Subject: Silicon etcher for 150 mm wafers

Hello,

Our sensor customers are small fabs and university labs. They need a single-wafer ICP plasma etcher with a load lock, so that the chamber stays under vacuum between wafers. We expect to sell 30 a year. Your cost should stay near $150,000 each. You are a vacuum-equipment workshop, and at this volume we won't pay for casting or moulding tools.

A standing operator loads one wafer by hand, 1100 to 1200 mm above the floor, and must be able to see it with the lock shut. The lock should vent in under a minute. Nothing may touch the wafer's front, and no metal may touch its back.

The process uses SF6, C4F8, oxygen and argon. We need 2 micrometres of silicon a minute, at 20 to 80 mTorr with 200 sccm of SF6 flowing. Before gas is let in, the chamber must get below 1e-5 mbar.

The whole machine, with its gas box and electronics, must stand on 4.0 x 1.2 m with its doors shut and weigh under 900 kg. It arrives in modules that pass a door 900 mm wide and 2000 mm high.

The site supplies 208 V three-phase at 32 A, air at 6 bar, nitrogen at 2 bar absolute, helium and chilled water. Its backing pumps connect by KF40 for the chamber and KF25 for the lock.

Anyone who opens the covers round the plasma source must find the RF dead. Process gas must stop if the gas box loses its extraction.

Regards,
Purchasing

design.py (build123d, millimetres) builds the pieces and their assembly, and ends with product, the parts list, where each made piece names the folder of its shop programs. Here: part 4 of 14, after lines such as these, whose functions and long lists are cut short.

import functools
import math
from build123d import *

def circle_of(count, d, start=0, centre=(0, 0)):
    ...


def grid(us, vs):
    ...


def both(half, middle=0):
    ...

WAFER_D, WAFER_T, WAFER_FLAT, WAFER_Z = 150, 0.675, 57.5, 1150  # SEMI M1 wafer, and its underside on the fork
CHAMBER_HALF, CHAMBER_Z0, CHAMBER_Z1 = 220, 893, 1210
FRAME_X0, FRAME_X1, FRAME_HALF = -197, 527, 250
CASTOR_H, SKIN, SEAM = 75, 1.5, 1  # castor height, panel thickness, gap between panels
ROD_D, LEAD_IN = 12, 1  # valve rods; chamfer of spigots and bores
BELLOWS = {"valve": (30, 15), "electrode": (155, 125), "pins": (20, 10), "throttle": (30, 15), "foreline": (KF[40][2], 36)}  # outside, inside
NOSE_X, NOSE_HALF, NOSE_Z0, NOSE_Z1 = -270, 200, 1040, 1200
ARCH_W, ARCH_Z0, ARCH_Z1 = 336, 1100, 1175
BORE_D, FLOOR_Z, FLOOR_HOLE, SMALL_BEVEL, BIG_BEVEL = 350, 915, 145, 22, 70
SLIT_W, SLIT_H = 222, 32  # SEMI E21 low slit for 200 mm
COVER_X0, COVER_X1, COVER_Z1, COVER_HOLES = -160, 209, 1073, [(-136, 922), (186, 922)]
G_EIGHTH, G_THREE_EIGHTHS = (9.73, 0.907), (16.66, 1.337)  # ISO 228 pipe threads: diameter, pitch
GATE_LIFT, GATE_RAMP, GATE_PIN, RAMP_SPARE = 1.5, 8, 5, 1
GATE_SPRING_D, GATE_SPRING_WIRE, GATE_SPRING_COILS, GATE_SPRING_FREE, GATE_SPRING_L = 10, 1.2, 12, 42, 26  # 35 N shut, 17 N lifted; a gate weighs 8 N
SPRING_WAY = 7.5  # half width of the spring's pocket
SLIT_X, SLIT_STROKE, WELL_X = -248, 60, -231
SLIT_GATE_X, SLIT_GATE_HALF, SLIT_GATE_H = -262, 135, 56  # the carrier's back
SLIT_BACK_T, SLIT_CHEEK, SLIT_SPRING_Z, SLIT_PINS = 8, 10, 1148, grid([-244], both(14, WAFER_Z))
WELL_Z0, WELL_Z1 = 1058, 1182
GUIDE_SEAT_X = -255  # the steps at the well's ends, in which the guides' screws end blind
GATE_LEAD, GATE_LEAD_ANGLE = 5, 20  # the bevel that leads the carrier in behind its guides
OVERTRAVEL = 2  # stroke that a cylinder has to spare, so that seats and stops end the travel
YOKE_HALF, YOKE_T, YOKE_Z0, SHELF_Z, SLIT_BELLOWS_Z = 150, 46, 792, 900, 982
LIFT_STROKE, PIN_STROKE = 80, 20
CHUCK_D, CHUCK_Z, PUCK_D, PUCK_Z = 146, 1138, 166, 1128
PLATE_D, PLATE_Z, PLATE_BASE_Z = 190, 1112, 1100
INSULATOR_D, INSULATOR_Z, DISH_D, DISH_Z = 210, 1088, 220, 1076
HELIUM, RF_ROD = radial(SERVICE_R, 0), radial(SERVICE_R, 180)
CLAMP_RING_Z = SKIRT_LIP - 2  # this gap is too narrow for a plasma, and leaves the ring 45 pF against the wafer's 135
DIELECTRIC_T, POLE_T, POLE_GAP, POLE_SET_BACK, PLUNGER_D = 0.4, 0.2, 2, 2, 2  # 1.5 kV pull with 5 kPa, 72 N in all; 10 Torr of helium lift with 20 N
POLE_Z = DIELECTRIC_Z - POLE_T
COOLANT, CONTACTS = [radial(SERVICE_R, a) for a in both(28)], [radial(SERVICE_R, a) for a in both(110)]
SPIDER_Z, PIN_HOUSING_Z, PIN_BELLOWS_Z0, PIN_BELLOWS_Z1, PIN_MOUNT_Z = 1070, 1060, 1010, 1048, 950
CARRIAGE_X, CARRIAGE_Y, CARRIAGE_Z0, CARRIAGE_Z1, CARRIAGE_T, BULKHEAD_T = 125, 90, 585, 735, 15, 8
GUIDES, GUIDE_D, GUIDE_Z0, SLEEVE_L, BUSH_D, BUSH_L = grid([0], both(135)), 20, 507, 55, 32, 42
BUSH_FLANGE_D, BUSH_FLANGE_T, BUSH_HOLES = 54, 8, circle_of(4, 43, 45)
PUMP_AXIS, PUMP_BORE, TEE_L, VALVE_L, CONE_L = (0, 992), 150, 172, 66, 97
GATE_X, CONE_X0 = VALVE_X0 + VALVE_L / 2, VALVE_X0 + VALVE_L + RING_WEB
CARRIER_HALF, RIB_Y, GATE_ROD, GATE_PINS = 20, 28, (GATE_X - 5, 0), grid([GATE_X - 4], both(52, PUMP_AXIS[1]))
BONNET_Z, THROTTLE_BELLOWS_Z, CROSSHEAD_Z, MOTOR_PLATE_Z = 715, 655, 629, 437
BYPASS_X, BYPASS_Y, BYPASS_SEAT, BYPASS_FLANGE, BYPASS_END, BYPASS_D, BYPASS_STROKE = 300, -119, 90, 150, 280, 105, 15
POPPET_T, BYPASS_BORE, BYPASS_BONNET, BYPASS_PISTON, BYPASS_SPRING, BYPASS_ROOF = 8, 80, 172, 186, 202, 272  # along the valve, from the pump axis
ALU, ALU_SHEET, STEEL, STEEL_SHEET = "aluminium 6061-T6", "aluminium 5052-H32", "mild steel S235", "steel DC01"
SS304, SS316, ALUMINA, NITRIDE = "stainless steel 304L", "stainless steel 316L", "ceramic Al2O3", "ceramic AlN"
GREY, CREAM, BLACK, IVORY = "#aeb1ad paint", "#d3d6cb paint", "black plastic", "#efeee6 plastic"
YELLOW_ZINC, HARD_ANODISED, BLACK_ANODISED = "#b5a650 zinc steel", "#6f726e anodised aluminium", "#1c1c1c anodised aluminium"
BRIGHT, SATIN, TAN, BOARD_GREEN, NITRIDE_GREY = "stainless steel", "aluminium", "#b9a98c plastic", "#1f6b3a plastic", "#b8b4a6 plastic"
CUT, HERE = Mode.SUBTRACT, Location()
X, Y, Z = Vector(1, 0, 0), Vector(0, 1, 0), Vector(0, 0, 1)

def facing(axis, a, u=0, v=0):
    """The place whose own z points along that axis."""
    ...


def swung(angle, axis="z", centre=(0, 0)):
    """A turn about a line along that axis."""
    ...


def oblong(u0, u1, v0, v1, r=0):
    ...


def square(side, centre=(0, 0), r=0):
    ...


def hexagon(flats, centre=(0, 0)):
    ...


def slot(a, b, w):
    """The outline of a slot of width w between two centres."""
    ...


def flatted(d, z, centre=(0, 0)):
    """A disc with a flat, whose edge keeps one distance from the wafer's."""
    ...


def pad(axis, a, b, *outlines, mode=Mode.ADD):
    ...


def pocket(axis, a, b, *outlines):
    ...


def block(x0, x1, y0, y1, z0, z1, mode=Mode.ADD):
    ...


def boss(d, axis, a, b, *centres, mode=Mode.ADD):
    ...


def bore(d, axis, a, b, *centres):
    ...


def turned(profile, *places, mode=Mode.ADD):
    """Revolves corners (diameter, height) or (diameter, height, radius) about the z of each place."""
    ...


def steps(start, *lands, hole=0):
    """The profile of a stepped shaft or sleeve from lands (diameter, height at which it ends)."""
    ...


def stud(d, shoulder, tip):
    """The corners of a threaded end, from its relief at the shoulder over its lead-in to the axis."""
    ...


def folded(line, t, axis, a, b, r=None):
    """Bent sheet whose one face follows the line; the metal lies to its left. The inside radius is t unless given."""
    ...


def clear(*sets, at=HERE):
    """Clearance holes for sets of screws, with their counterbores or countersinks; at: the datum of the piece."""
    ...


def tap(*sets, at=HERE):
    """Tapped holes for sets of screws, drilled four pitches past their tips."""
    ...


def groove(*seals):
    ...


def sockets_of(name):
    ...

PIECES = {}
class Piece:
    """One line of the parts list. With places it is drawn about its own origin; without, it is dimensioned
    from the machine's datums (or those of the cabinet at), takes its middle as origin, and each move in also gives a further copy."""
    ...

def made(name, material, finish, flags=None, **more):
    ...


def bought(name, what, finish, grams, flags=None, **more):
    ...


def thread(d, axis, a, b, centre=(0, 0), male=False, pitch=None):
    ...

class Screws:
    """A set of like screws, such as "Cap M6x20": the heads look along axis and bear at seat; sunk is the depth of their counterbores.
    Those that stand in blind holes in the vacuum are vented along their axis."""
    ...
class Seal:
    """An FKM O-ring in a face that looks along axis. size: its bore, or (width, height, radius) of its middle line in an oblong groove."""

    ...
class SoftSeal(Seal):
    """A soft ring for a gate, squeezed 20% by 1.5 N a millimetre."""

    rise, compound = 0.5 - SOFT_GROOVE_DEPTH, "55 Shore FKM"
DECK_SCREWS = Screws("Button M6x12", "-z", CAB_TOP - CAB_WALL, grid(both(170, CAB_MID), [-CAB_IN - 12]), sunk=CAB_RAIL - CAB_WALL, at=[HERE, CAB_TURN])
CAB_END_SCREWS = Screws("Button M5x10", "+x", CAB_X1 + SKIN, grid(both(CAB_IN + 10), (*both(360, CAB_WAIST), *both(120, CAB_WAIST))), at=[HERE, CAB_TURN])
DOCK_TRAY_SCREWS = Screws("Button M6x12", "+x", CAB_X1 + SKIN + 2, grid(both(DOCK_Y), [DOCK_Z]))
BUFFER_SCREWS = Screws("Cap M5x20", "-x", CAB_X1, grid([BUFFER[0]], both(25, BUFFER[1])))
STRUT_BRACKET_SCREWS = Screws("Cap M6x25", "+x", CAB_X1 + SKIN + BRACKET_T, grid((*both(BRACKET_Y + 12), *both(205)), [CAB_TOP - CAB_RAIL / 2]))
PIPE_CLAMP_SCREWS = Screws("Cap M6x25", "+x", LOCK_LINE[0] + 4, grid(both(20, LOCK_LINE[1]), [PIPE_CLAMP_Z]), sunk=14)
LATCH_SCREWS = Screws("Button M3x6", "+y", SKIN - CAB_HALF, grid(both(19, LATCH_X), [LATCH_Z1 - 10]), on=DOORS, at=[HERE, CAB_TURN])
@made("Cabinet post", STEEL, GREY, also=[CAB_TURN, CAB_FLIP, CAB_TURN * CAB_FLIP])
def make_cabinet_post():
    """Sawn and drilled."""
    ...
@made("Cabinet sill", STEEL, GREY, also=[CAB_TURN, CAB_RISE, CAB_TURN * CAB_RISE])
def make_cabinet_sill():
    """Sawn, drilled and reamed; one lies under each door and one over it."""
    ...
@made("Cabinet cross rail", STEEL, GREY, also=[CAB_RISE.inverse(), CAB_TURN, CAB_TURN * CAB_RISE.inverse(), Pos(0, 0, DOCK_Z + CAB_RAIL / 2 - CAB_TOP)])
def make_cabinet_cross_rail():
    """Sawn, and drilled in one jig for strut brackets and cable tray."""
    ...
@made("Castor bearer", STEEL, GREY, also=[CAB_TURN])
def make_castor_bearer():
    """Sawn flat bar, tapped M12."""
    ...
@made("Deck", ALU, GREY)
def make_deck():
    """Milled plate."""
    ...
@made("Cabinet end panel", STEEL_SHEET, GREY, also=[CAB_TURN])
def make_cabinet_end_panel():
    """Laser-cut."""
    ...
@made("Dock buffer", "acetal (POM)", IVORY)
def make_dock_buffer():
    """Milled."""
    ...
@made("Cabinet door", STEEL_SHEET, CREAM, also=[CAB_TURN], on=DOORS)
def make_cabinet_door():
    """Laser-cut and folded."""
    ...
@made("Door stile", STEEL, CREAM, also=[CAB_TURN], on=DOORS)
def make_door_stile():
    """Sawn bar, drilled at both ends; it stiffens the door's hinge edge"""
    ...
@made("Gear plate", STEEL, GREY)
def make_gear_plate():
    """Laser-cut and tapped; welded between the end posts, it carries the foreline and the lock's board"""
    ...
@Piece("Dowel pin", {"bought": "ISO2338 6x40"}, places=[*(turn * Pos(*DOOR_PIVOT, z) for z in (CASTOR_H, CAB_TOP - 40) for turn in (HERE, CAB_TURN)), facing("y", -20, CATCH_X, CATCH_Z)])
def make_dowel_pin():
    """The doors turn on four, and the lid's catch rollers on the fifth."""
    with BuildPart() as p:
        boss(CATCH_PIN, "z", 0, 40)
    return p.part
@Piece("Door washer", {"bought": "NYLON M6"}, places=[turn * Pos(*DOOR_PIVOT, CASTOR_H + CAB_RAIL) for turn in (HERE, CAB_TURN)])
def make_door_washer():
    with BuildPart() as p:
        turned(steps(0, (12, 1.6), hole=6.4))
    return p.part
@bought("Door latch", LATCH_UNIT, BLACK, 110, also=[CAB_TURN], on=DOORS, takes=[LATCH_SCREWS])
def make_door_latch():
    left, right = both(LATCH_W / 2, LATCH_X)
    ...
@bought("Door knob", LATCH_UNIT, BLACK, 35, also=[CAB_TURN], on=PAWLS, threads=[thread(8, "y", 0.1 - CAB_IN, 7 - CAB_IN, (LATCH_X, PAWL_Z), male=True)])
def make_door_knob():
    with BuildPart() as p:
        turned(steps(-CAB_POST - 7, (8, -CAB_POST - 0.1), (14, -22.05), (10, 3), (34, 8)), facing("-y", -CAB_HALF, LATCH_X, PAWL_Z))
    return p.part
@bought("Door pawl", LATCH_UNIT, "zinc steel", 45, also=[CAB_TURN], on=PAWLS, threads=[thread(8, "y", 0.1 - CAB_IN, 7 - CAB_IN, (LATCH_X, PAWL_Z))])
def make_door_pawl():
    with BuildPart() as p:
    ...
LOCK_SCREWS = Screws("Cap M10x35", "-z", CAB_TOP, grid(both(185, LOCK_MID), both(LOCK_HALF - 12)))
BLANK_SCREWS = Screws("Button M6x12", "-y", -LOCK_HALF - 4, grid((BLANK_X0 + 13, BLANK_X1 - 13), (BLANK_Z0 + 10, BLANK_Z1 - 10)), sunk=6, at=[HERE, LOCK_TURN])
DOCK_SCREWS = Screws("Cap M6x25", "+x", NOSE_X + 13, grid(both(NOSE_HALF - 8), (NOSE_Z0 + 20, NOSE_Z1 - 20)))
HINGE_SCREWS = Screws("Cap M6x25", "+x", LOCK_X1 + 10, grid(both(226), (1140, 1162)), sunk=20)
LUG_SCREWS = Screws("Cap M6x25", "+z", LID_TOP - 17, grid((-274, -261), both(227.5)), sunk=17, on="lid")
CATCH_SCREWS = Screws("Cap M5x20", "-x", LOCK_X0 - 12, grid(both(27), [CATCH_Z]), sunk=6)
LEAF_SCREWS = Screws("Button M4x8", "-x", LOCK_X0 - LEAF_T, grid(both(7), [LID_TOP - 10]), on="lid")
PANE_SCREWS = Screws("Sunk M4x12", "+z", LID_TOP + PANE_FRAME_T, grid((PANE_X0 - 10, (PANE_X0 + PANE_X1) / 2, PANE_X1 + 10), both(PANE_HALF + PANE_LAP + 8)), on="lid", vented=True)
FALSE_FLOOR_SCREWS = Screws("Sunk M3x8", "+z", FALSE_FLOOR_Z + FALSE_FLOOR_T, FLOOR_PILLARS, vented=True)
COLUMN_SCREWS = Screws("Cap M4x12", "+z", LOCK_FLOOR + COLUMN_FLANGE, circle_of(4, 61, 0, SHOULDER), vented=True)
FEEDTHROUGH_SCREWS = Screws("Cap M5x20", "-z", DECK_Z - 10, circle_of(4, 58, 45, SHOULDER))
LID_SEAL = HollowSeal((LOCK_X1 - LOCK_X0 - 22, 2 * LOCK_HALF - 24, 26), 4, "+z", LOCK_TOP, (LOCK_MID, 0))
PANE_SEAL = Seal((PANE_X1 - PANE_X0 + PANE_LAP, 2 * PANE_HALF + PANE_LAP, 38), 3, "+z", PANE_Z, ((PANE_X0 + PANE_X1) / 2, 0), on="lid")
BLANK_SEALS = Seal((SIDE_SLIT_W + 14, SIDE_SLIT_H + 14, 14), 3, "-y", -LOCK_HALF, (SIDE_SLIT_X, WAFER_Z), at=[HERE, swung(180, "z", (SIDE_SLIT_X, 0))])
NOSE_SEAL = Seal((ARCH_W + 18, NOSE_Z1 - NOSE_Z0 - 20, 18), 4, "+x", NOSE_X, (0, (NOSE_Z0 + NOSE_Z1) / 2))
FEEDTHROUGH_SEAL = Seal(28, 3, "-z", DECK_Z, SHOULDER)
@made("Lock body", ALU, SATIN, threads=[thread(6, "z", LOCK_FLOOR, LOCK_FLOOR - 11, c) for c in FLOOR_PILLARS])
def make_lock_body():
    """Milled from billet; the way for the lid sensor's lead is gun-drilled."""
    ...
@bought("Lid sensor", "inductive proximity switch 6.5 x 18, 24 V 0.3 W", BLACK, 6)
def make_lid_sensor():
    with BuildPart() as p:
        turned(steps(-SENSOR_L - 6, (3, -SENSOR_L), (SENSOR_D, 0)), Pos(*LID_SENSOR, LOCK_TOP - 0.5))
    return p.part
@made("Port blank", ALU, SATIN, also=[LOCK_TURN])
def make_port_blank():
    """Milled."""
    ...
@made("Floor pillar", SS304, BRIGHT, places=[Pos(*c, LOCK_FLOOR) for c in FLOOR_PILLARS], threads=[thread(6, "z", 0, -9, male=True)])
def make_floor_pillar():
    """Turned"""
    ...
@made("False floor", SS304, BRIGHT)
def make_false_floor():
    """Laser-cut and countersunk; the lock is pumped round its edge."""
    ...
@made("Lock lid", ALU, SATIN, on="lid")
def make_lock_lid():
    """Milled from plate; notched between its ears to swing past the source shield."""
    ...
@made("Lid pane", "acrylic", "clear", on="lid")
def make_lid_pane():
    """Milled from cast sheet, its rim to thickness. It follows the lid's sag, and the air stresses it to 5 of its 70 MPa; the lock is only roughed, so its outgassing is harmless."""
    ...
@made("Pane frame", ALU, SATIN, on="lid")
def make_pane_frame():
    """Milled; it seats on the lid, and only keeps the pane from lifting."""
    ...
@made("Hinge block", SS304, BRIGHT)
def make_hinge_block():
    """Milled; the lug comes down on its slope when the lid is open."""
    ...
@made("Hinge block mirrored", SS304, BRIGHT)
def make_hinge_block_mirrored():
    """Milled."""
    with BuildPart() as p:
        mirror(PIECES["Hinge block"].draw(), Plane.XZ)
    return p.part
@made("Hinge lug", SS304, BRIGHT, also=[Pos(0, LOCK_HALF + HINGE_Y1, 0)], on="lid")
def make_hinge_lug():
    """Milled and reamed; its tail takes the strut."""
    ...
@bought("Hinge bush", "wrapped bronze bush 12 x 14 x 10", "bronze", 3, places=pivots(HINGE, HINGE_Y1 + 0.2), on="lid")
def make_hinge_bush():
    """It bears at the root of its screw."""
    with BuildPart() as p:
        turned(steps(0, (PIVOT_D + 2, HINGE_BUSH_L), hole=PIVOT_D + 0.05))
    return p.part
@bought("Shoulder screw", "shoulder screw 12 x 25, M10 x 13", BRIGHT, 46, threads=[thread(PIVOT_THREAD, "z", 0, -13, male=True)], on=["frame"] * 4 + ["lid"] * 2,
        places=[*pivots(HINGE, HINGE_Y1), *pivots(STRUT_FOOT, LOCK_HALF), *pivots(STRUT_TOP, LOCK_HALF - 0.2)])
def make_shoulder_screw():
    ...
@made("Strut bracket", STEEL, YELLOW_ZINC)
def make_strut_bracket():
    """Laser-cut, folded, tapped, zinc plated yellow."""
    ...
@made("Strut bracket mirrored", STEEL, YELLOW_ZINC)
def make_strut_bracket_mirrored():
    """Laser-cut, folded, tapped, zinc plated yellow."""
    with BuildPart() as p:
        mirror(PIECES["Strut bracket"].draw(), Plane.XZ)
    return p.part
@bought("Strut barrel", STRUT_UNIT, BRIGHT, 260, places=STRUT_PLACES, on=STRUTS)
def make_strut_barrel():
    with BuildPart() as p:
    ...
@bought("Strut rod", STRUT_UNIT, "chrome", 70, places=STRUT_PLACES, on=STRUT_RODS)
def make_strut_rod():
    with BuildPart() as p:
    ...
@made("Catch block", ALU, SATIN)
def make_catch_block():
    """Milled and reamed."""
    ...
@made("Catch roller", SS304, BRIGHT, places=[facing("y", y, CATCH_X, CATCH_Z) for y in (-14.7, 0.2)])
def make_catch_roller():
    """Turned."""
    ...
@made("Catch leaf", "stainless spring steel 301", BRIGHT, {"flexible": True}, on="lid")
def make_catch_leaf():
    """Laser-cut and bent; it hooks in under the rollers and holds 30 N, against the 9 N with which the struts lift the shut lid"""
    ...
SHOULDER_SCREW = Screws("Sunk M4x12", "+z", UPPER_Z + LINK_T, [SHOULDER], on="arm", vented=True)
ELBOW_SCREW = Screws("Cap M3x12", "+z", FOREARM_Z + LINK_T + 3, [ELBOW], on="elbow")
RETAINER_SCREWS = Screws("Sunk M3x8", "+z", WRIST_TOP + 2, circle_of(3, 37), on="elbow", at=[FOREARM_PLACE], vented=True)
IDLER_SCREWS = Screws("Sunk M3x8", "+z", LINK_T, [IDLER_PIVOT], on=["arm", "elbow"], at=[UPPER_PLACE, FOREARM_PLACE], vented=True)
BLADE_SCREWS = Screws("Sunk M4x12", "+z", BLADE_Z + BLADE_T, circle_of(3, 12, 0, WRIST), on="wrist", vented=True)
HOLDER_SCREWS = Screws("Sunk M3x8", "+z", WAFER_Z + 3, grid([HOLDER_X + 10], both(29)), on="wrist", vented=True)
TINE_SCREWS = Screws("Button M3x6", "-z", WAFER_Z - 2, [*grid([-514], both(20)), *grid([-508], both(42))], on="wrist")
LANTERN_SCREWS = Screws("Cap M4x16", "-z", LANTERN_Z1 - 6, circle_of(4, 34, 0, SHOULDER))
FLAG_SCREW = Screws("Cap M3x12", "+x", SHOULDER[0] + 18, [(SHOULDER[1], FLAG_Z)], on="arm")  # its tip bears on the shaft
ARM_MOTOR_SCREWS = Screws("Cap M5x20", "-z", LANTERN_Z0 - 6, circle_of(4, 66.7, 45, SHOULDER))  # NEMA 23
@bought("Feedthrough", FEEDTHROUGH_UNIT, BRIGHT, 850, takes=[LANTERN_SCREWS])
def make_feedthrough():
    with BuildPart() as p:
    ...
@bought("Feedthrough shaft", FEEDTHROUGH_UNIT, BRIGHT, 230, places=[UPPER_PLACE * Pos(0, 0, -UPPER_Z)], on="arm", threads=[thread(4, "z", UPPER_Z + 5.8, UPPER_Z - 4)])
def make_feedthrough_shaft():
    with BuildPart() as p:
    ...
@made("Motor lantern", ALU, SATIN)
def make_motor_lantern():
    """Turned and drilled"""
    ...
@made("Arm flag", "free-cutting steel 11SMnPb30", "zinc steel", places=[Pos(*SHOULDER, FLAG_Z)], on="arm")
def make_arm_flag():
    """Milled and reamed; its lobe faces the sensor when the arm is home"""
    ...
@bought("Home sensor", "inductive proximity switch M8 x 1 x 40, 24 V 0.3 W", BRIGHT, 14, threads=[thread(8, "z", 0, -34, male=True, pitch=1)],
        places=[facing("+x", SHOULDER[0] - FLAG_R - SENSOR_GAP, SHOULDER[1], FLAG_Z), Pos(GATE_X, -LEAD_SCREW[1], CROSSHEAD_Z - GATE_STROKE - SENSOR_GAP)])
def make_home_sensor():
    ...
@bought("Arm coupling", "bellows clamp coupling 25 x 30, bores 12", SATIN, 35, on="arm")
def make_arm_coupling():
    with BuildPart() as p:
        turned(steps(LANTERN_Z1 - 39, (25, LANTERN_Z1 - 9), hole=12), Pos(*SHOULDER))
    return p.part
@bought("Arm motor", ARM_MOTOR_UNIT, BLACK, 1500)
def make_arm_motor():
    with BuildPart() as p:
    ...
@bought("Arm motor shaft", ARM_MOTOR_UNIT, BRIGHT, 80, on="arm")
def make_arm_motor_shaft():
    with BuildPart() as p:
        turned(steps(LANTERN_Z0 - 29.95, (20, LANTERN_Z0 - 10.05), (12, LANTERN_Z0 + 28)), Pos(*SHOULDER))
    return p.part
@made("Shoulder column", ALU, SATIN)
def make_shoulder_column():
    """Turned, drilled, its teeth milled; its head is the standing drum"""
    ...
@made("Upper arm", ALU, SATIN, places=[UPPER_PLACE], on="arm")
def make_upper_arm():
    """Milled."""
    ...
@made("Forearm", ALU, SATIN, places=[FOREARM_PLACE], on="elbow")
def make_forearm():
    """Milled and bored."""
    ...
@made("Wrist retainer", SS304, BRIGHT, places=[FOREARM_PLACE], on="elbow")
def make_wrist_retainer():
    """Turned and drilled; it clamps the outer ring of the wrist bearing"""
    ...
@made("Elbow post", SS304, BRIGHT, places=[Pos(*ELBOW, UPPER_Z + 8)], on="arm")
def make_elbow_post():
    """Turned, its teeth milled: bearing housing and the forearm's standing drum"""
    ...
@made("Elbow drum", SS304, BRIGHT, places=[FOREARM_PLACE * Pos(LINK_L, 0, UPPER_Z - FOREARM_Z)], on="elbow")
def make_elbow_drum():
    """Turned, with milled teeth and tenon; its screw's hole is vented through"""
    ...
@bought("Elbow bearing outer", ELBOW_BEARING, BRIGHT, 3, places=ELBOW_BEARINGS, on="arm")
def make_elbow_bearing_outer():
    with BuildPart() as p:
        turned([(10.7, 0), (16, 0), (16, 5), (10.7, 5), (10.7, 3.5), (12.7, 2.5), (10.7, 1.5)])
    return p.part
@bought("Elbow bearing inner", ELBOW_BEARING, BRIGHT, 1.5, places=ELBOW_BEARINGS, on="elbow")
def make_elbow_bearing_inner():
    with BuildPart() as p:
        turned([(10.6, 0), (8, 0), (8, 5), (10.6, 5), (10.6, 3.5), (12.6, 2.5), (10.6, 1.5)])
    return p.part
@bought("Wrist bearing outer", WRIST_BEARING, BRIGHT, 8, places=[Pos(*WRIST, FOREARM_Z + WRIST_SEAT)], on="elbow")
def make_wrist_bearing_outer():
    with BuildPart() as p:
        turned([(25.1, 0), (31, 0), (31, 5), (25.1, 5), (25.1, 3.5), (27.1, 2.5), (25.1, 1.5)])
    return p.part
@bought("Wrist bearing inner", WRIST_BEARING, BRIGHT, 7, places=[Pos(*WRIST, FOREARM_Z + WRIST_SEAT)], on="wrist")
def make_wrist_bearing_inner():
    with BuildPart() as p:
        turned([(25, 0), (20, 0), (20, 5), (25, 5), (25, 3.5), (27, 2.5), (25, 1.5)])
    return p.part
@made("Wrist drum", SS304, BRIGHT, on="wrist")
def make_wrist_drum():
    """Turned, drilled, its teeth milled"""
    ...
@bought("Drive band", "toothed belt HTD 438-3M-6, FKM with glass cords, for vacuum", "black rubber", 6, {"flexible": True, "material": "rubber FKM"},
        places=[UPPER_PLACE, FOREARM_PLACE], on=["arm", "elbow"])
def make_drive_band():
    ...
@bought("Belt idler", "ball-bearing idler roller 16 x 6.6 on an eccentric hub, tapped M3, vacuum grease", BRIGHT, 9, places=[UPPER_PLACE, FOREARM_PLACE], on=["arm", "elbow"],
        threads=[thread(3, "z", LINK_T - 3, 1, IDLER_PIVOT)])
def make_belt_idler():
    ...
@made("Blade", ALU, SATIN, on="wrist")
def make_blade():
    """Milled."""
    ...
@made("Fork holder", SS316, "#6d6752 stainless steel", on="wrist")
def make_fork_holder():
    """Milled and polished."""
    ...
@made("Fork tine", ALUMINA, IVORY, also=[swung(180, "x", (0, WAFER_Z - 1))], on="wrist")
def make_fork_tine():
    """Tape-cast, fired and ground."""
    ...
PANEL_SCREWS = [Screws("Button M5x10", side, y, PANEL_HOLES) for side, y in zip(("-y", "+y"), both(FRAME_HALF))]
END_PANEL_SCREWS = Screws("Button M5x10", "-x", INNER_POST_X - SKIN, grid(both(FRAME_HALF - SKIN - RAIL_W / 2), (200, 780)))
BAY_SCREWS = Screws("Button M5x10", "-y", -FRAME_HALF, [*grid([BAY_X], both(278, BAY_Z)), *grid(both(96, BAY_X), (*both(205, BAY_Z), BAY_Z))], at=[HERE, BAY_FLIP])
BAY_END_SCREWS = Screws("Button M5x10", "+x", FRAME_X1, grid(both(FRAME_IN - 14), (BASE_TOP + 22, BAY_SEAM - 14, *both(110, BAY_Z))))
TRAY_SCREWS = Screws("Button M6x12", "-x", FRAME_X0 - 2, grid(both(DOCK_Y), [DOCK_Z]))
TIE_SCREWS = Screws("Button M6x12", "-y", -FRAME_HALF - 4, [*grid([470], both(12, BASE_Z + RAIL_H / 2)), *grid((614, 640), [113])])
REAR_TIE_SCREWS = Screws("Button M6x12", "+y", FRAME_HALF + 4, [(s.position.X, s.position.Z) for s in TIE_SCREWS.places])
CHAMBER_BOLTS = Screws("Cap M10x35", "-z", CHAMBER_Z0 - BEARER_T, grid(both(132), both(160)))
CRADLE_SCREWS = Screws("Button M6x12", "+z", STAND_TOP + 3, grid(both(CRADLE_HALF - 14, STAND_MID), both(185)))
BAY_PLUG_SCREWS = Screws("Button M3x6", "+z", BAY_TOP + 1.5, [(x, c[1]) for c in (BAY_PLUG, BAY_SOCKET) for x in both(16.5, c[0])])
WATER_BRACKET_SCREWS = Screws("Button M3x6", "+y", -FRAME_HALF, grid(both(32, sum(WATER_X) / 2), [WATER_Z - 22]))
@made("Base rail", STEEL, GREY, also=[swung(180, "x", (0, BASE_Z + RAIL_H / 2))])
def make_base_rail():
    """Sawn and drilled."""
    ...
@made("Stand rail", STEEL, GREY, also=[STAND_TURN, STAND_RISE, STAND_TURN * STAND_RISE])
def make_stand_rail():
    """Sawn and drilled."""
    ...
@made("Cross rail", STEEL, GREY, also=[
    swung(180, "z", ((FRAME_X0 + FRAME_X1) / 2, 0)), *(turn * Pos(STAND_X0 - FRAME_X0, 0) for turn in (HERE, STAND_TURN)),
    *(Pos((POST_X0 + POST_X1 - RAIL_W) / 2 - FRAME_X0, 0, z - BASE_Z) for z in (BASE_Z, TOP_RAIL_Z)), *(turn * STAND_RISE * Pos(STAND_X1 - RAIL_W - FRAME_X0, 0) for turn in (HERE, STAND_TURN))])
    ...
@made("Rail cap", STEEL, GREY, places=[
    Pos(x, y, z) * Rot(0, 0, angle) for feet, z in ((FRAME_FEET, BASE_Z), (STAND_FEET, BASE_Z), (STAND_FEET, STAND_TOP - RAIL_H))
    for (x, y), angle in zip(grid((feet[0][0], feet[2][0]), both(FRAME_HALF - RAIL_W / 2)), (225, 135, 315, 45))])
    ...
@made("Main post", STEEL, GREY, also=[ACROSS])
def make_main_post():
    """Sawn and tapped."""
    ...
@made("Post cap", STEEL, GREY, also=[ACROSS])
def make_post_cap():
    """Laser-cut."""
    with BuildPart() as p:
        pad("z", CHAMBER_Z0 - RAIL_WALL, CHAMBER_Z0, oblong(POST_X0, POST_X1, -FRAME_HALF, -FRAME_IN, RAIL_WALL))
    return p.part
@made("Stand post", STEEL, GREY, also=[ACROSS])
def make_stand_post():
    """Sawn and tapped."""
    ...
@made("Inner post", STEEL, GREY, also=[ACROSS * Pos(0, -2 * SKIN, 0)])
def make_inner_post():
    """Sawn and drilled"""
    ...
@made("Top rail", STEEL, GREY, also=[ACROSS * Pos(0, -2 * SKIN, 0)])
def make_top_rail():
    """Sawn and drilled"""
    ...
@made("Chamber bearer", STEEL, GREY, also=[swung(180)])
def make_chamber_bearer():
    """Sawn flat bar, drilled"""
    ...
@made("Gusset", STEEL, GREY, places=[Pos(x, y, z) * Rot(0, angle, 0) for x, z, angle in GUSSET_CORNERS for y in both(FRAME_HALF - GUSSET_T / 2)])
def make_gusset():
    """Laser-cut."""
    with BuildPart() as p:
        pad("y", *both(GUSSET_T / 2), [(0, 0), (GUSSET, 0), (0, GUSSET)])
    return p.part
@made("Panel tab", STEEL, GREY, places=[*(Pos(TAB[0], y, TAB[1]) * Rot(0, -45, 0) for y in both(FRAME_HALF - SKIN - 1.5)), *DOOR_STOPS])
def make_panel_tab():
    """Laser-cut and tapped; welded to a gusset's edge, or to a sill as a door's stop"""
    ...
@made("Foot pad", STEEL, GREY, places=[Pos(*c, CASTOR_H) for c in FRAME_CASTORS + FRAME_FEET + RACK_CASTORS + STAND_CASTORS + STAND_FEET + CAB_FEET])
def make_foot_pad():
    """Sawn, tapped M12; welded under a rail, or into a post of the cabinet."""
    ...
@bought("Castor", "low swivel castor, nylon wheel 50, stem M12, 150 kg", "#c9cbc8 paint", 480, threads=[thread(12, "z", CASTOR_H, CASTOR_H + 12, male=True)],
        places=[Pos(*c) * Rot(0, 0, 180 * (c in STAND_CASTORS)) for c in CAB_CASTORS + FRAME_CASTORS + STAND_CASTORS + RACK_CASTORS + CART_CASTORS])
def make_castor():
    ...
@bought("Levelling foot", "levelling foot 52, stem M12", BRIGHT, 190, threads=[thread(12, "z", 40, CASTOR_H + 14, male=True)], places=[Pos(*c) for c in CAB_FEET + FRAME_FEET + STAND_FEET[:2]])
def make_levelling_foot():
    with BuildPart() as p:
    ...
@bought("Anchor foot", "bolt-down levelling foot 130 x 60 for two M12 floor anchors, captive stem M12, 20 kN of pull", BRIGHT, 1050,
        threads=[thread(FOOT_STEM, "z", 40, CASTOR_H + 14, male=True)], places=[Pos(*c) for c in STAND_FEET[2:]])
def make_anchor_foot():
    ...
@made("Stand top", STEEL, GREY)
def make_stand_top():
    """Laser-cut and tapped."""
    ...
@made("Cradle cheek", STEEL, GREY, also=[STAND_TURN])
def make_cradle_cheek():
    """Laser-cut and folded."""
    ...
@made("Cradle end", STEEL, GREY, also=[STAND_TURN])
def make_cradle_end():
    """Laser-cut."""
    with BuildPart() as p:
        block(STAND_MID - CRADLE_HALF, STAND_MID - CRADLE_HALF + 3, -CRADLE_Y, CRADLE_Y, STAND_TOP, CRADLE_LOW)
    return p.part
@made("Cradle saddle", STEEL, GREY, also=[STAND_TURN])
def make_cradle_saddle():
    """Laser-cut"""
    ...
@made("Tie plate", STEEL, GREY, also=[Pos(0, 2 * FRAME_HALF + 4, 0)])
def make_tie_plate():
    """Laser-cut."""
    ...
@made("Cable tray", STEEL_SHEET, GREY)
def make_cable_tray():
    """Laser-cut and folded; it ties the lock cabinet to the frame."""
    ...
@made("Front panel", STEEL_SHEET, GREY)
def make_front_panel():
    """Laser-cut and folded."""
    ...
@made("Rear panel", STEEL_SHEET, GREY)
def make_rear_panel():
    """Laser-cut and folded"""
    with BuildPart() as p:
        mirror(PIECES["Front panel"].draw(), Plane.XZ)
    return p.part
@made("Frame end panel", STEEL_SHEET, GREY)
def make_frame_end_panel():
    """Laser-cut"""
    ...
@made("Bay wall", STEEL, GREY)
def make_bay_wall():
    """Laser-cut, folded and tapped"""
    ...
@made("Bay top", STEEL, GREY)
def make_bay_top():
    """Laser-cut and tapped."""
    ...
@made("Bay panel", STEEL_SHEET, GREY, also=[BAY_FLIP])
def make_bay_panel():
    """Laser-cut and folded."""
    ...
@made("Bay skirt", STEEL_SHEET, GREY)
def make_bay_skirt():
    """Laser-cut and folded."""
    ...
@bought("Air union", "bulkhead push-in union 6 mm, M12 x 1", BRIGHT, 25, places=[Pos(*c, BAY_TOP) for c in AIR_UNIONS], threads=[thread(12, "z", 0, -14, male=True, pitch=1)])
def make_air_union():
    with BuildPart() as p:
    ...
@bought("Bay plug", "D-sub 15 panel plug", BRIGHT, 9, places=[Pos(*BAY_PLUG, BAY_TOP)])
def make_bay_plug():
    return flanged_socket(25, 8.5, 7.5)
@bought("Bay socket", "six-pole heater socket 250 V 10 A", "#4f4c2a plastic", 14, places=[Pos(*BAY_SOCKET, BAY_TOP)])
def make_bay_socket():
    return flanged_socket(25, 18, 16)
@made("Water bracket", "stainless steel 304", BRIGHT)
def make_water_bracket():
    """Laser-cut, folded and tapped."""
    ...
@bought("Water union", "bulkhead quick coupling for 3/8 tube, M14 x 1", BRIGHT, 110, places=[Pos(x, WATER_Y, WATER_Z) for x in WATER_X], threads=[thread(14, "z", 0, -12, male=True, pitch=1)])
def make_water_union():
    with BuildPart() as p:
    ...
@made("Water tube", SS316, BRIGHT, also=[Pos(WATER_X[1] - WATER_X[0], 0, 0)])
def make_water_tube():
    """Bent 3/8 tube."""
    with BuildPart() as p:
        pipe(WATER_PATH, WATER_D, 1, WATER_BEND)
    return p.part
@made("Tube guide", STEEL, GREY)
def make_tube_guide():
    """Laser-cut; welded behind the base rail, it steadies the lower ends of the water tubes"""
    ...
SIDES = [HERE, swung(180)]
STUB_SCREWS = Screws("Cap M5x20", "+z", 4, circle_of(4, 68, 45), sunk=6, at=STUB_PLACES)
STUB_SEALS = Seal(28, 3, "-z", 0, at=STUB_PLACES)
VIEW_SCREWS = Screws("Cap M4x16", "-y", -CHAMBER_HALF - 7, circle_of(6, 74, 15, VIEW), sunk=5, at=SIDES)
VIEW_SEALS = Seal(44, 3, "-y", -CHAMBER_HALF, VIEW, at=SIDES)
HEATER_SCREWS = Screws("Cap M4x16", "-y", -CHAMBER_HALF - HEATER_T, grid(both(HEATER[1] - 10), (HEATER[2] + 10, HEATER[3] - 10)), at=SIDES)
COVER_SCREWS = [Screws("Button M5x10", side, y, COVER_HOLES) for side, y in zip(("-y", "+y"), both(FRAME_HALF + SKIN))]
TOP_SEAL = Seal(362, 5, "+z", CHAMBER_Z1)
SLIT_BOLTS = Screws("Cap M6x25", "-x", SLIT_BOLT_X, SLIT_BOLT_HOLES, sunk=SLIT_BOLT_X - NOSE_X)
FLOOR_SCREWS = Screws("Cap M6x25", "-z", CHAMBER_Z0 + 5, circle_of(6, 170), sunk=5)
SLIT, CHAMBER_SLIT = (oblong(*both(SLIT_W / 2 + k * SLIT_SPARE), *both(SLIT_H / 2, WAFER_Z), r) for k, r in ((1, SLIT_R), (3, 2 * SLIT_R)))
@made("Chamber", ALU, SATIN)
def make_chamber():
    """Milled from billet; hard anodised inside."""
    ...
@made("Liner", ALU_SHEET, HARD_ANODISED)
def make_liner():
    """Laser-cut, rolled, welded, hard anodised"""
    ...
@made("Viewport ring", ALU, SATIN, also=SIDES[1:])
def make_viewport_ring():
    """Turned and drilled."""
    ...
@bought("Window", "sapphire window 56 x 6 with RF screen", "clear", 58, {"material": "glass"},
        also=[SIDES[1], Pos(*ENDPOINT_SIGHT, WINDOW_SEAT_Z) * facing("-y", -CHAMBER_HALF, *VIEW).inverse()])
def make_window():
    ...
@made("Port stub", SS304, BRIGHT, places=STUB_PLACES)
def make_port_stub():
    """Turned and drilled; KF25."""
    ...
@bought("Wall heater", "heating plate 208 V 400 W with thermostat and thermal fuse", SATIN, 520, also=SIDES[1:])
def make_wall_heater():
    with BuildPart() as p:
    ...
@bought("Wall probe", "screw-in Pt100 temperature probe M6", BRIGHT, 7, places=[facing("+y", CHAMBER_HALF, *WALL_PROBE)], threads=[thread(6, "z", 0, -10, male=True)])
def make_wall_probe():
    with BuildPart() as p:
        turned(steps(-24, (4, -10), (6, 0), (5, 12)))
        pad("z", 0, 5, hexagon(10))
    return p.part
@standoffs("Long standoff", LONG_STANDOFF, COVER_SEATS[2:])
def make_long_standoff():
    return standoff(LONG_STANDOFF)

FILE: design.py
@made("Heater cover", STEEL_SHEET, GREY)
def make_heater_cover():
    """Laser-cut and folded."""
    face, back = -FRAME_HALF - SKIN, -CHAMBER_HALF - 3
    with BuildPart() as p:
        folded([(COVER_X0 - (back - face), back), (COVER_X0, face), (COVER_X1, face), (COVER_X1, -170)], SKIN, "z", CHAMBER_Z0 + SEAM, COVER_Z1 - 2 * SKIN)
        folded([(back, COVER_Z1), (face, COVER_Z1), (face, CHAMBER_Z0 + SEAM)], SKIN, "x", COVER_X0 + 2 * SKIN, COVER_X1 - 3 * SKIN)
        clear(COVER_SCREWS[0], WATER_BRACKET_SCREWS)
    return p.part


@made("Heater cover mirrored", STEEL_SHEET, GREY)
def make_heater_cover_mirrored():
    """Laser-cut and folded"""
    with BuildPart() as p:
        mirror(PIECES["Heater cover"].draw(), Plane.XZ)
    return p.part


# ---- Air cylinders: the origin lies on the mounting face, and the rod points along z

LIFT_PLATE_Z, YOKE_PLATE_Z, CYLINDER_Z = CARRIAGE_Z1 + CARRIAGE_T, CARRIAGE_Z0 - CARRIAGE_T, GUIDE_Z0 - 20
SLIT_CYLINDER, LIFT_CYLINDER, PIN_CYLINDER = Pos(SLIT_X, 0, SHELF_Z), Pos(0, 0, CYLINDER_Z), Pos(0, 0, PIN_MOUNT_Z)
# Air ports and switch seats, in each cylinder's own coordinates, but the bypass valve's port in the product's
SLIT_PORTS, SLIT_REEDS = [facing("-y", -22.5, 0, z) for z in (-9, -35 - SLIT_STROKE)], [facing("+y", 22.5, 0, z) for z in (-22, -22 - SLIT_STROKE)]
LIFT_PORTS, LIFT_REEDS = [facing("+x", 47.5, 0, z) for z in (-18, -110 - LIFT_STROKE)], [facing("+y", 44, 0, z) for z in (-64, -64 - LIFT_STROKE)]
PIN_PORTS, PIN_REEDS = [facing("-y", -10, 0, z) for z in (-8, -48 - PIN_STROKE)], [facing("+y", 15, 0, z) for z in (-23, -27 - PIN_STROKE)]
BYPASS_PORT = facing("-z", PUMP_AXIS[1] - BYPASS_D / 2, BYPASS_X, -(BYPASS_BONNET + BYPASS_PISTON) / 2)


def air_ports(d, ports, reach):
    """Tapped ports, with the drillings that lead from them to both sides of the piston."""
    turned(steps(-max(reach, d) - 1, (2, -d), (d, 0)), *ports, mode=CUT)
    front, back = ((port * Pos(0, 0, -reach)).position for port in ports)
    for end, other in ((front, back), (back, front)):
        bore(1.5, "z", end.Z, (end.Z + other.Z) / 2, (end.X, end.Y))


def port_threads(size, ports):
    return [{"male": False, "d": size[0], "pitch": size[1], "from": port.position, "to": (port * Pos(0, 0, -size[0])).position} for port in ports]


def reed_slots(seats):
    with Locations(*seats):
        Box(5, 22, 4, align=(Align.CENTER, Align.CENTER, Align.MAX), mode=CUT)


def throttle_elbow(d, flats, high):
    """A banjo elbow for 6 mm hose, with the screw of its one-way throttle on top; the hose leaves along its own -y."""
    turned(steps(-0.7 * d, (d, 0), (flats - 1, high), (5, high + 4)))
    pad("z", 0, 3, hexagon(flats))
    boss(10, "y", -flats / 2 - 12, 0, (0, high - 6))
    turned(steps(0, (2, flats / 2), (6, flats / 2 + 12)), facing("-y", 0, 0, high - 6), mode=CUT)
    bore(d / 2, "z", -d, high - 4)


@bought("Reed switch", "cylinder reed switch 24 V 0.1 A with its clamp clip", BLACK, 3, on=["frame"] * 4 + ["electrode"] * 2,
        places=[cylinder * seat for cylinder, seats in ((SLIT_CYLINDER, SLIT_REEDS), (LIFT_CYLINDER, LIFT_REEDS), (PIN_CYLINDER, PIN_REEDS)) for seat in seats])
def make_reed_switch():
    with BuildPart() as p:
        pad("z", -4, 1, oblong(-2.5, 2.5, -11, 11, 1))
        bore(2, "z", 0, 1, (0, 7))
    return p.part


@bought("Small air elbow", "one-way flow control elbow M5, push-in 6 mm", BRIGHT, 9, places=[*(PIN_CYLINDER * port * Rot(0, 0, turn) for port, turn in zip(PIN_PORTS, (-25, 0))), BYPASS_PORT * Rot(0, 0, 90)],
        on=["electrode", "electrode", "frame"], threads=[thread(5, "z", 0, -3.5, male=True)])
def make_small_air_elbow():
    with BuildPart() as p:
        throttle_elbow(5, 12, 15)
    return p.part


@bought("Air elbow", "one-way flow control elbow G1/8, push-in 6 mm", BRIGHT, 22, places=[SLIT_CYLINDER * port for port in SLIT_PORTS],
        threads=[thread(G_EIGHTH[0], "z", 0, -6.5, male=True, pitch=G_EIGHTH[1])])
def make_air_elbow():
    with BuildPart() as p:
        throttle_elbow(G_EIGHTH[0], 14, 18)
    return p.part


@bought("Large air elbow", "one-way flow control elbow G3/8, push-in 6 mm", BRIGHT, 60, places=[LIFT_CYLINDER * port for port in LIFT_PORTS],
        threads=[thread(G_THREE_EIGHTHS[0], "z", 0, -11, male=True, pitch=G_THREE_EIGHTHS[1])])
def make_large_air_elbow():
    with BuildPart() as p:
        throttle_elbow(G_THREE_EIGHTHS[0], 22, 26)
    return p.part


def cylinder_room(piston, rod, stroke, head):
    turned(steps(-head - stroke - 10, (piston + 0.1, -head), (rod + 0.1, 40)), mode=CUT)


def piston_rod(piston, rod, z, shoulder, screw, tip):
    with BuildPart() as p:
        turned(steps(z - 10, (piston, z), (rod, shoulder), (screw, tip)) if screw != rod else steps(z - 10, (piston, z), (rod, tip)))
    return p.part


def bellows(outer, inner, length):
    with BuildPart() as p:
        turned(steps(0, (outer, length), hole=inner))
    return p.part


# ---- Slit valve

RAMP, RAMP_L = Vector(-GATE_LIFT, 0, GATE_RAMP).normalized(), math.hypot(GATE_LIFT, GATE_RAMP)
SLIT_PLATE_X, SLIT_PLATE_HALF = SLIT_GATE_X + SLIT_BACK_T + GATE_LIFT + 0.5, SLIT_GATE_HALF - SLIT_CHEEK - 0.2
SLIT_GATE_Z0, SLIT_GATE_Z1 = both(SLIT_GATE_H / 2, WAFER_Z)
SLIT_TURN, SLIT_UNIT = swung(180, "z", (SLIT_X, 0)), "ISO 21287 compact air cylinder 32 x 62 with reed switches"
WELL_MOUTH, WELL = (oblong(*both(half), WELL_Z0, WELL_Z1, 9) for half in (ARCH_W / 2, SLIT_GATE_HALF + 5))
DOCK_NOTCHES = [oblong(*both(15, y), *both(38, z), 9) for y, z in grid(both(NOSE_HALF), (NOSE_Z0, NOSE_Z1))]
GATE_GUIDE_SCREWS = Screws("Cap M4x12", "-x", GUIDE_SEAT_X - 4, grid(both(148), both(14, WAFER_Z)), sunk=9, vented=True)
SLIT_SEAL = SoftSeal((SLIT_W + 14, SLIT_H + 12, 12), 3, "+x", WELL_X, (0, WAFER_Z), on="slit gate")
SLIT_BACK_SEAL = Seal(BLANK_SEALS.size, 3, "+x", -CHAMBER_HALF, (0, WAFER_Z))
SLIT_ROD_SEAL = Seal(28, 3, "+z", NOSE_Z0, (SLIT_X, 0))
YOKE_SCREWS = Screws("Cap M6x25", "-z", NOSE_Z0 - 15, grid([SLIT_X], (*both(45), *both(95))))
SLIT_CYLINDER_SCREWS = Screws("Cap M6x25", "+z", SHELF_Z + 12, grid(both(16.25, SLIT_X), both(16.25)))
YOKE_COVER_SCREWS = Screws("Button M4x8", "-x", SLIT_X - YOKE_T / 2 - SKIN, grid(both(YOKE_HALF - 15), (YOKE_Z0 + 40, NOSE_Z0 - 30)), at=[HERE, SLIT_TURN])

def ramps(pins):
    """The slots of a carrier for the pins of the shut gate; they run on a little, so that the seat ends the travel."""
    return [slot((x - RAMP_SPARE * RAMP.X, z - RAMP_SPARE * RAMP.Z), (x - GATE_LIFT, z + GATE_RAMP), GATE_PIN + 0.1) for x, z in pins]


@made("Slit valve body", ALU, "#2c2e2c anodised aluminium")
def make_slit_valve_body():
    """Milled, hard anodised; the floor of its well is the seat, and only the slit passes it."""
    with BuildPart() as p:
        block(NOSE_X, -CHAMBER_HALF, -NOSE_HALF, NOSE_HALF, NOSE_Z0, NOSE_Z1)
        pocket("x", NOSE_X + 13, -CHAMBER_HALF, *DOCK_NOTCHES)
        pocket("x", NOSE_X, GUIDE_SEAT_X, WELL_MOUTH)
        pocket("x", NOSE_X, WELL_X, WELL)
        pocket("x", NOSE_X, -CHAMBER_HALF, SLIT)
        bore(12.1, "z", NOSE_Z0, WELL_Z0, (SLIT_X, 0))
        groove(SLIT_BACK_SEAL)
        clear(SLIT_BOLTS, DOCK_SCREWS)
        tap(YOKE_SCREWS, GATE_GUIDE_SCREWS)
    return p.part


@made("Slit carrier", ALU, SATIN, on="slit", threads=[thread(8, "z", SLIT_GATE_Z0, SLIT_GATE_Z0 + 17, (SLIT_X, 0))])
def make_slit_carrier():
    """Milled, hard anodised and sealed with PTFE, on which guides and pins slide; it takes 350 N to seat the gate."""
    inside, front, half = SLIT_GATE_X + SLIT_BACK_T, WELL_X - 5, SLIT_GATE_HALF - SLIT_CHEEK
    with BuildPart() as p:
        pad("y", -SLIT_GATE_HALF, SLIT_GATE_HALF, [(SLIT_GATE_X, SLIT_GATE_Z0), (front, SLIT_GATE_Z0), (front, SLIT_GATE_Z1),
                                                   (SLIT_GATE_X + GATE_LEAD * math.tan(math.radians(GATE_LEAD_ANGLE)), SLIT_GATE_Z1), (SLIT_GATE_X, SLIT_GATE_Z1 - GATE_LEAD)])
        block(inside, front, -half, half, SLIT_GATE_Z0, SLIT_GATE_Z1, CUT)
        block(inside, SLIT_X + 8, *both(SPRING_WAY - 0.5), SLIT_GATE_Z0, SLIT_SPRING_Z)  # boss for rod and spring
        pocket("y", -SLIT_GATE_HALF, -half, *ramps(SLIT_PINS))
        pocket("y", half, SLIT_GATE_HALF, *ramps(SLIT_PINS))
        turned(steps(SLIT_GATE_Z0, (8, SLIT_GATE_Z0 + 20), (3, SLIT_SPRING_Z)), Pos(SLIT_X, 0), mode=CUT)
    return p.part


@made("Slit gate", ALU, SATIN, on="slit gate")
def make_slit_gate():
    """Milled, hard anodised; its seal is bonded into the groove, and its pin holes are vented"""
    with BuildPart() as p:
        block(SLIT_PLATE_X, WELL_X, *both(SLIT_PLATE_HALF), SLIT_GATE_Z0, WELL_Z1)
        pocket("x", SLIT_PLATE_X, SLIT_X + 10, oblong(*both(SPRING_WAY), SLIT_GATE_Z0 - 5, SLIT_SPRING_Z + GATE_SPRING_L, 2.3))
        for side in both(1):
            bore(GATE_PIN - 0.02, "y", side * (SLIT_PLATE_HALF - 14), side * SLIT_PLATE_HALF, *SLIT_PINS)
            bore(2, "x", SLIT_PLATE_X, SLIT_PINS[0][0], *((side * (SLIT_PLATE_HALF - 12), z) for _, z in SLIT_PINS))
        groove(SLIT_SEAL)
    return p.part


@Piece("Gate pin", {"bought": "ISO2338 5x20", "material": "stainless steel 316", "finish": BRIGHT}, on=["slit gate"] * 4 + ["throttle gate"] * 4,
       places=[facing("y", y - 10, *c) for half, pins in ((SLIT_PLATE_HALF, SLIT_PINS), (RIB_Y - 10, GATE_PINS)) for y in both(half) for c in pins])
def make_gate_pin():
    with BuildPart() as p:
        boss(GATE_PIN, "z", 0, 20)
    return p.part


GATE_SPRINGS = [Pos(SLIT_X, 0, SLIT_SPRING_Z), Pos(GATE_X - 3.5, 0, PUMP_AXIS[1] - GATE_SPRING_L)]


@made("Gate spring", "stainless spring steel 302", BRIGHT, places=GATE_SPRINGS, on=["slit", "throttle"])
def make_gate_spring():
    """Coiled; it lies in a pocket between carrier and gate"""
    with BuildPart() as p:
        turned(steps(0, (GATE_SPRING_D, GATE_SPRING_L), hole=GATE_SPRING_D - 2 * GATE_SPRING_WIRE))
    return p.part


@made("Gate guide", SS316, BRIGHT, also=[swung(180, "x", (0, WAFER_Z))])
def make_gate_guide():
    """Milled; its lip backs the carrier against the seal."""
    back, y = SLIT_GATE_X - 6, SLIT_GATE_HALF + 0.5
    with BuildPart() as p:
        pad("z", *both(24, WAFER_Z), [(back, y - 9), (SLIT_GATE_X - 0.05, y - 9), (SLIT_GATE_X - 0.05, y), (GUIDE_SEAT_X, y), (GUIDE_SEAT_X, y + 29), (back, y + 29)])
        clear(GATE_GUIDE_SCREWS)
    return p.part


@made("Slit rod", SS316, BRIGHT, on="slit", threads=[thread(8, "z", SLIT_GATE_Z0, SLIT_GATE_Z0 + 14, (SLIT_X, 0), male=True)])
def make_slit_rod():
    """Turned from bar."""
    with BuildPart() as p:
        turned([(0, SLIT_BELLOWS_Z - 16), (ROD_D, SLIT_BELLOWS_Z - 16), (ROD_D, SLIT_GATE_Z0), *stud(8, SLIT_GATE_Z0, SLIT_GATE_Z0 + 14)], Pos(SLIT_X, 0))
        bore(8, "z", SLIT_BELLOWS_Z - 16, SLIT_BELLOWS_Z, (SLIT_X, 0))
    return p.part


@made("Rod collar", SS316, BRIGHT, places=[Pos(SLIT_X, 0, SLIT_BELLOWS_Z), Pos(*GATE_ROD, THROTTLE_BELLOWS_Z)], on=["slit", "throttle"])
def make_rod_collar():
    """Turned; welded to a valve rod, it ends the bellows"""
    with BuildPart() as p:
        turned(steps(-6, (BELLOWS["valve"][0], 0), hole=ROD_D + 0.02))
    return p.part


@made("Valve bellows", SS316, BRIGHT, places=[Pos(SLIT_X, 0, SLIT_BELLOWS_Z), facing("-y", -BYPASS_SEAT - POPPET_T, BYPASS_X, PUMP_AXIS[1])])
def make_valve_bellows():
    """Edge-welded, for the slit valve and the bypass valve"""
    return bellows(*BELLOWS["valve"], NOSE_Z0 - 6 - SLIT_BELLOWS_Z)


@made("Slit bellows flange", SS316, BRIGHT)
def make_slit_bellows_flange():
    """Turned"""
    with BuildPart() as p:
        turned(steps(NOSE_Z0 - 6, (38, NOSE_Z0), hole=13), Pos(SLIT_X, 0))
        groove(SLIT_ROD_SEAL)
    return p.part


@made("Slit yoke", ALU, BLACK_ANODISED)
def make_slit_yoke():
    """Milled, anodised black."""
    x0, x1 = both(YOKE_T / 2, SLIT_X)
    with BuildPart() as p:
        block(x0, x1, -YOKE_HALF, YOKE_HALF, YOKE_Z0, NOSE_Z0)
        pocket("x", x0, x1, oblong(*both(YOKE_HALF - 30), SHELF_Z + 12, NOSE_Z0 - 15, 9), oblong(*both(YOKE_HALF - 30), YOKE_Z0 - 10, SHELF_Z, 9))
        turned(steps(SHELF_Z, (16, SHELF_Z + 12), (32, NOSE_Z0 - 6), (38.2, NOSE_Z0)), Pos(SLIT_X, 0), mode=CUT)
        bore(10, "z", YOKE_Z0, YOKE_Z0 + 16, (SLIT_X, 15 - YOKE_HALF))
        clear(YOKE_SCREWS, SLIT_CYLINDER_SCREWS)
        tap(YOKE_COVER_SCREWS)
    return p.part


@made("Yoke cover", ALU_SHEET, BLACK_ANODISED, also=[SLIT_TURN])
def make_yoke_cover():
    """Laser-cut, anodised black."""
    with BuildPart() as p:
        pad("x", SLIT_X - YOKE_T / 2 - SKIN, SLIT_X - YOKE_T / 2, oblong(-YOKE_HALF, YOKE_HALF, YOKE_Z0, NOSE_Z0 - SEAM, 2))
        clear(YOKE_COVER_SCREWS)
    return p.part


@bought("Slit cylinder", SLIT_UNIT, SATIN, 400, places=[SLIT_CYLINDER], threads=[*(thread(6, "z", 0, -16, c) for c in grid(both(16.25), both(16.25))), *port_threads(G_EIGHTH, SLIT_PORTS)])
def make_slit_cylinder():
    with BuildPart() as p:
        pad("z", -44 - SLIT_STROKE - OVERTRAVEL, 0, square(45, r=5))
        cylinder_room(32, 12, SLIT_STROKE + OVERTRAVEL, 17 - OVERTRAVEL)
        air_ports(G_EIGHTH[0], SLIT_PORTS, 12)
        reed_slots(SLIT_REEDS)
        bore(6, "z", -17, 0, *grid(both(16.25), both(16.25)))
    return p.part


@bought("Slit piston", SLIT_UNIT, "chrome", 110, places=[SLIT_CYLINDER], on="slit", threads=[thread(8, "z", SLIT_BELLOWS_Z - 16 - SHELF_Z, SLIT_BELLOWS_Z - 7 - SHELF_Z, male=True)])
def make_slit_piston():
    return piston_rod(32, 12, -17, SLIT_BELLOWS_Z - 16 - SHELF_Z, 8, SLIT_BELLOWS_Z - 7 - SHELF_Z)


@bought("Slit pilot valve", "5/2 valve with two solenoids 24 V 2 W and a detent, in a lock-out case", "#b5482f plastic", 260, threads=[thread(10, "z", YOKE_Z0, YOKE_Z0 + 10, (SLIT_X, 15 - YOKE_HALF), male=True)])
def make_slit_pilot_valve():
    with BuildPart() as p:
        pad("z", YOKE_Z0 - 104, YOKE_Z0 - 6, oblong(SLIT_X - 26, SLIT_X + 32, -YOKE_HALF, 50 - YOKE_HALF, 4))
        turned(steps(YOKE_Z0 - 6, (18, YOKE_Z0), (10, YOKE_Z0 + 10)), Pos(SLIT_X, 15 - YOKE_HALF))
        boss(12, "x", SLIT_X - 40, SLIT_X - 26, *grid([20 - YOKE_HALF], (YOKE_Z0 - 24, YOKE_Z0 - 44)))
        sockets_of("Slit pilot valve")
    return p.part


# ---- Lower electrode

CLAMP_RING_SCREWS = Screws("Sunk M4x12", "+z", CLAMP_RING_Z, circle_of(6, 179), on="electrode", vented=True)
BASE_SCREWS = Screws("Cap M4x12", "-z", INSULATOR_Z + 7, circle_of(6, 170, 30), sunk=7, on="electrode", vented=True)
DISH_SCREWS = Screws("Cap M4x12", "-z", DISH_Z + 8, circle_of(6, 198), sunk=8, on="electrode", vented=True)
PIN_HOUSING_SCREWS = Screws("Cap M3x12", "-z", PLATE_BASE_Z - 6, circle_of(4, 68, 60), on="electrode")
STEM_SCREWS = Screws("Cap M5x20", "-z", CARRIAGE_Z1 + 5, circle_of(6, 128, 30), sunk=5, on="electrode")
BULKHEAD_HOLES = grid(both(CARRIAGE_X - BULKHEAD_T / 2), both(70))
LIFT_PLATE_SCREWS = Screws("Cap M4x16", "+z", LIFT_PLATE_Z - 8, BULKHEAD_HOLES, sunk=8, on="electrode")
YOKE_PLATE_SCREWS = Screws("Cap M4x16", "-z", YOKE_PLATE_Z + 8, BULKHEAD_HOLES, sunk=8, on="electrode")
BIAS_COVER_SCREWS = Screws("Button M4x8", "-y", -CARRIAGE_Y - SKIN, grid(both(CARRIAGE_X - BULKHEAD_T / 2), (CARRIAGE_Z0 + 25, CARRIAGE_Z1 - 25)), on="electrode", at=SIDES)
BUSHES = [facing(side, z, *c) for side, z in (("+z", LIFT_PLATE_Z), ("-z", YOKE_PLATE_Z)) for c in GUIDES]
BUSH_SCREWS = Screws("Cap M5x20", "+z", BUSH_FLANGE_T - 5, BUSH_HOLES, sunk=5, on="electrode", at=BUSHES)
GUIDE_SCREWS = Screws("Cap M10x35", "-z", CYLINDER_Z, GUIDES)
LIFT_CYLINDER_SCREWS = Screws("Cap M10x35", "+z", GUIDE_Z0, grid(both(36), both(36)))  # ISO 15552, bore 80
FLOOR_SEAL = Seal(190, 4, "-z", FLOOR_Z)
DISH_SEAL, INSULATOR_SEAL = Seal(130, 3, "+z", INSULATOR_Z, on="electrode"), Seal(130, 3, "+z", PLATE_BASE_Z, on="electrode")
PUCK_SEALS = Seal(11.5, 2, "+z", PUCK_Z, on="electrode", at=[Pos(*c) for c in (HELIUM, *CONTACTS)])
PIN_HOUSING_SEAL = Seal(54, 2, "+z", PLATE_BASE_Z, on="electrode")
LIFT_UNIT, PIN_UNIT = "ISO 15552 air cylinder 80 x 82 with reed switches and a sprung end lock, 3400 N, at the retracted end", "ISO 6432 air cylinder 16 x 20 with reed switches and earth lead"


@bought("Wafer", "silicon wafer 150 mm", "#5a6070 paint", 28, {"prop": True}, places=[Pos(0, 0, CHUCK_Z)], on="wafer")
def make_wafer():
    with BuildPart() as p:
        extrude(flatted(WAFER_D, 0), WAFER_T, dir=Z)
    return p.part


POLE_TURN = swung(180, "x", (0, POLE_Z + POLE_T / 2))
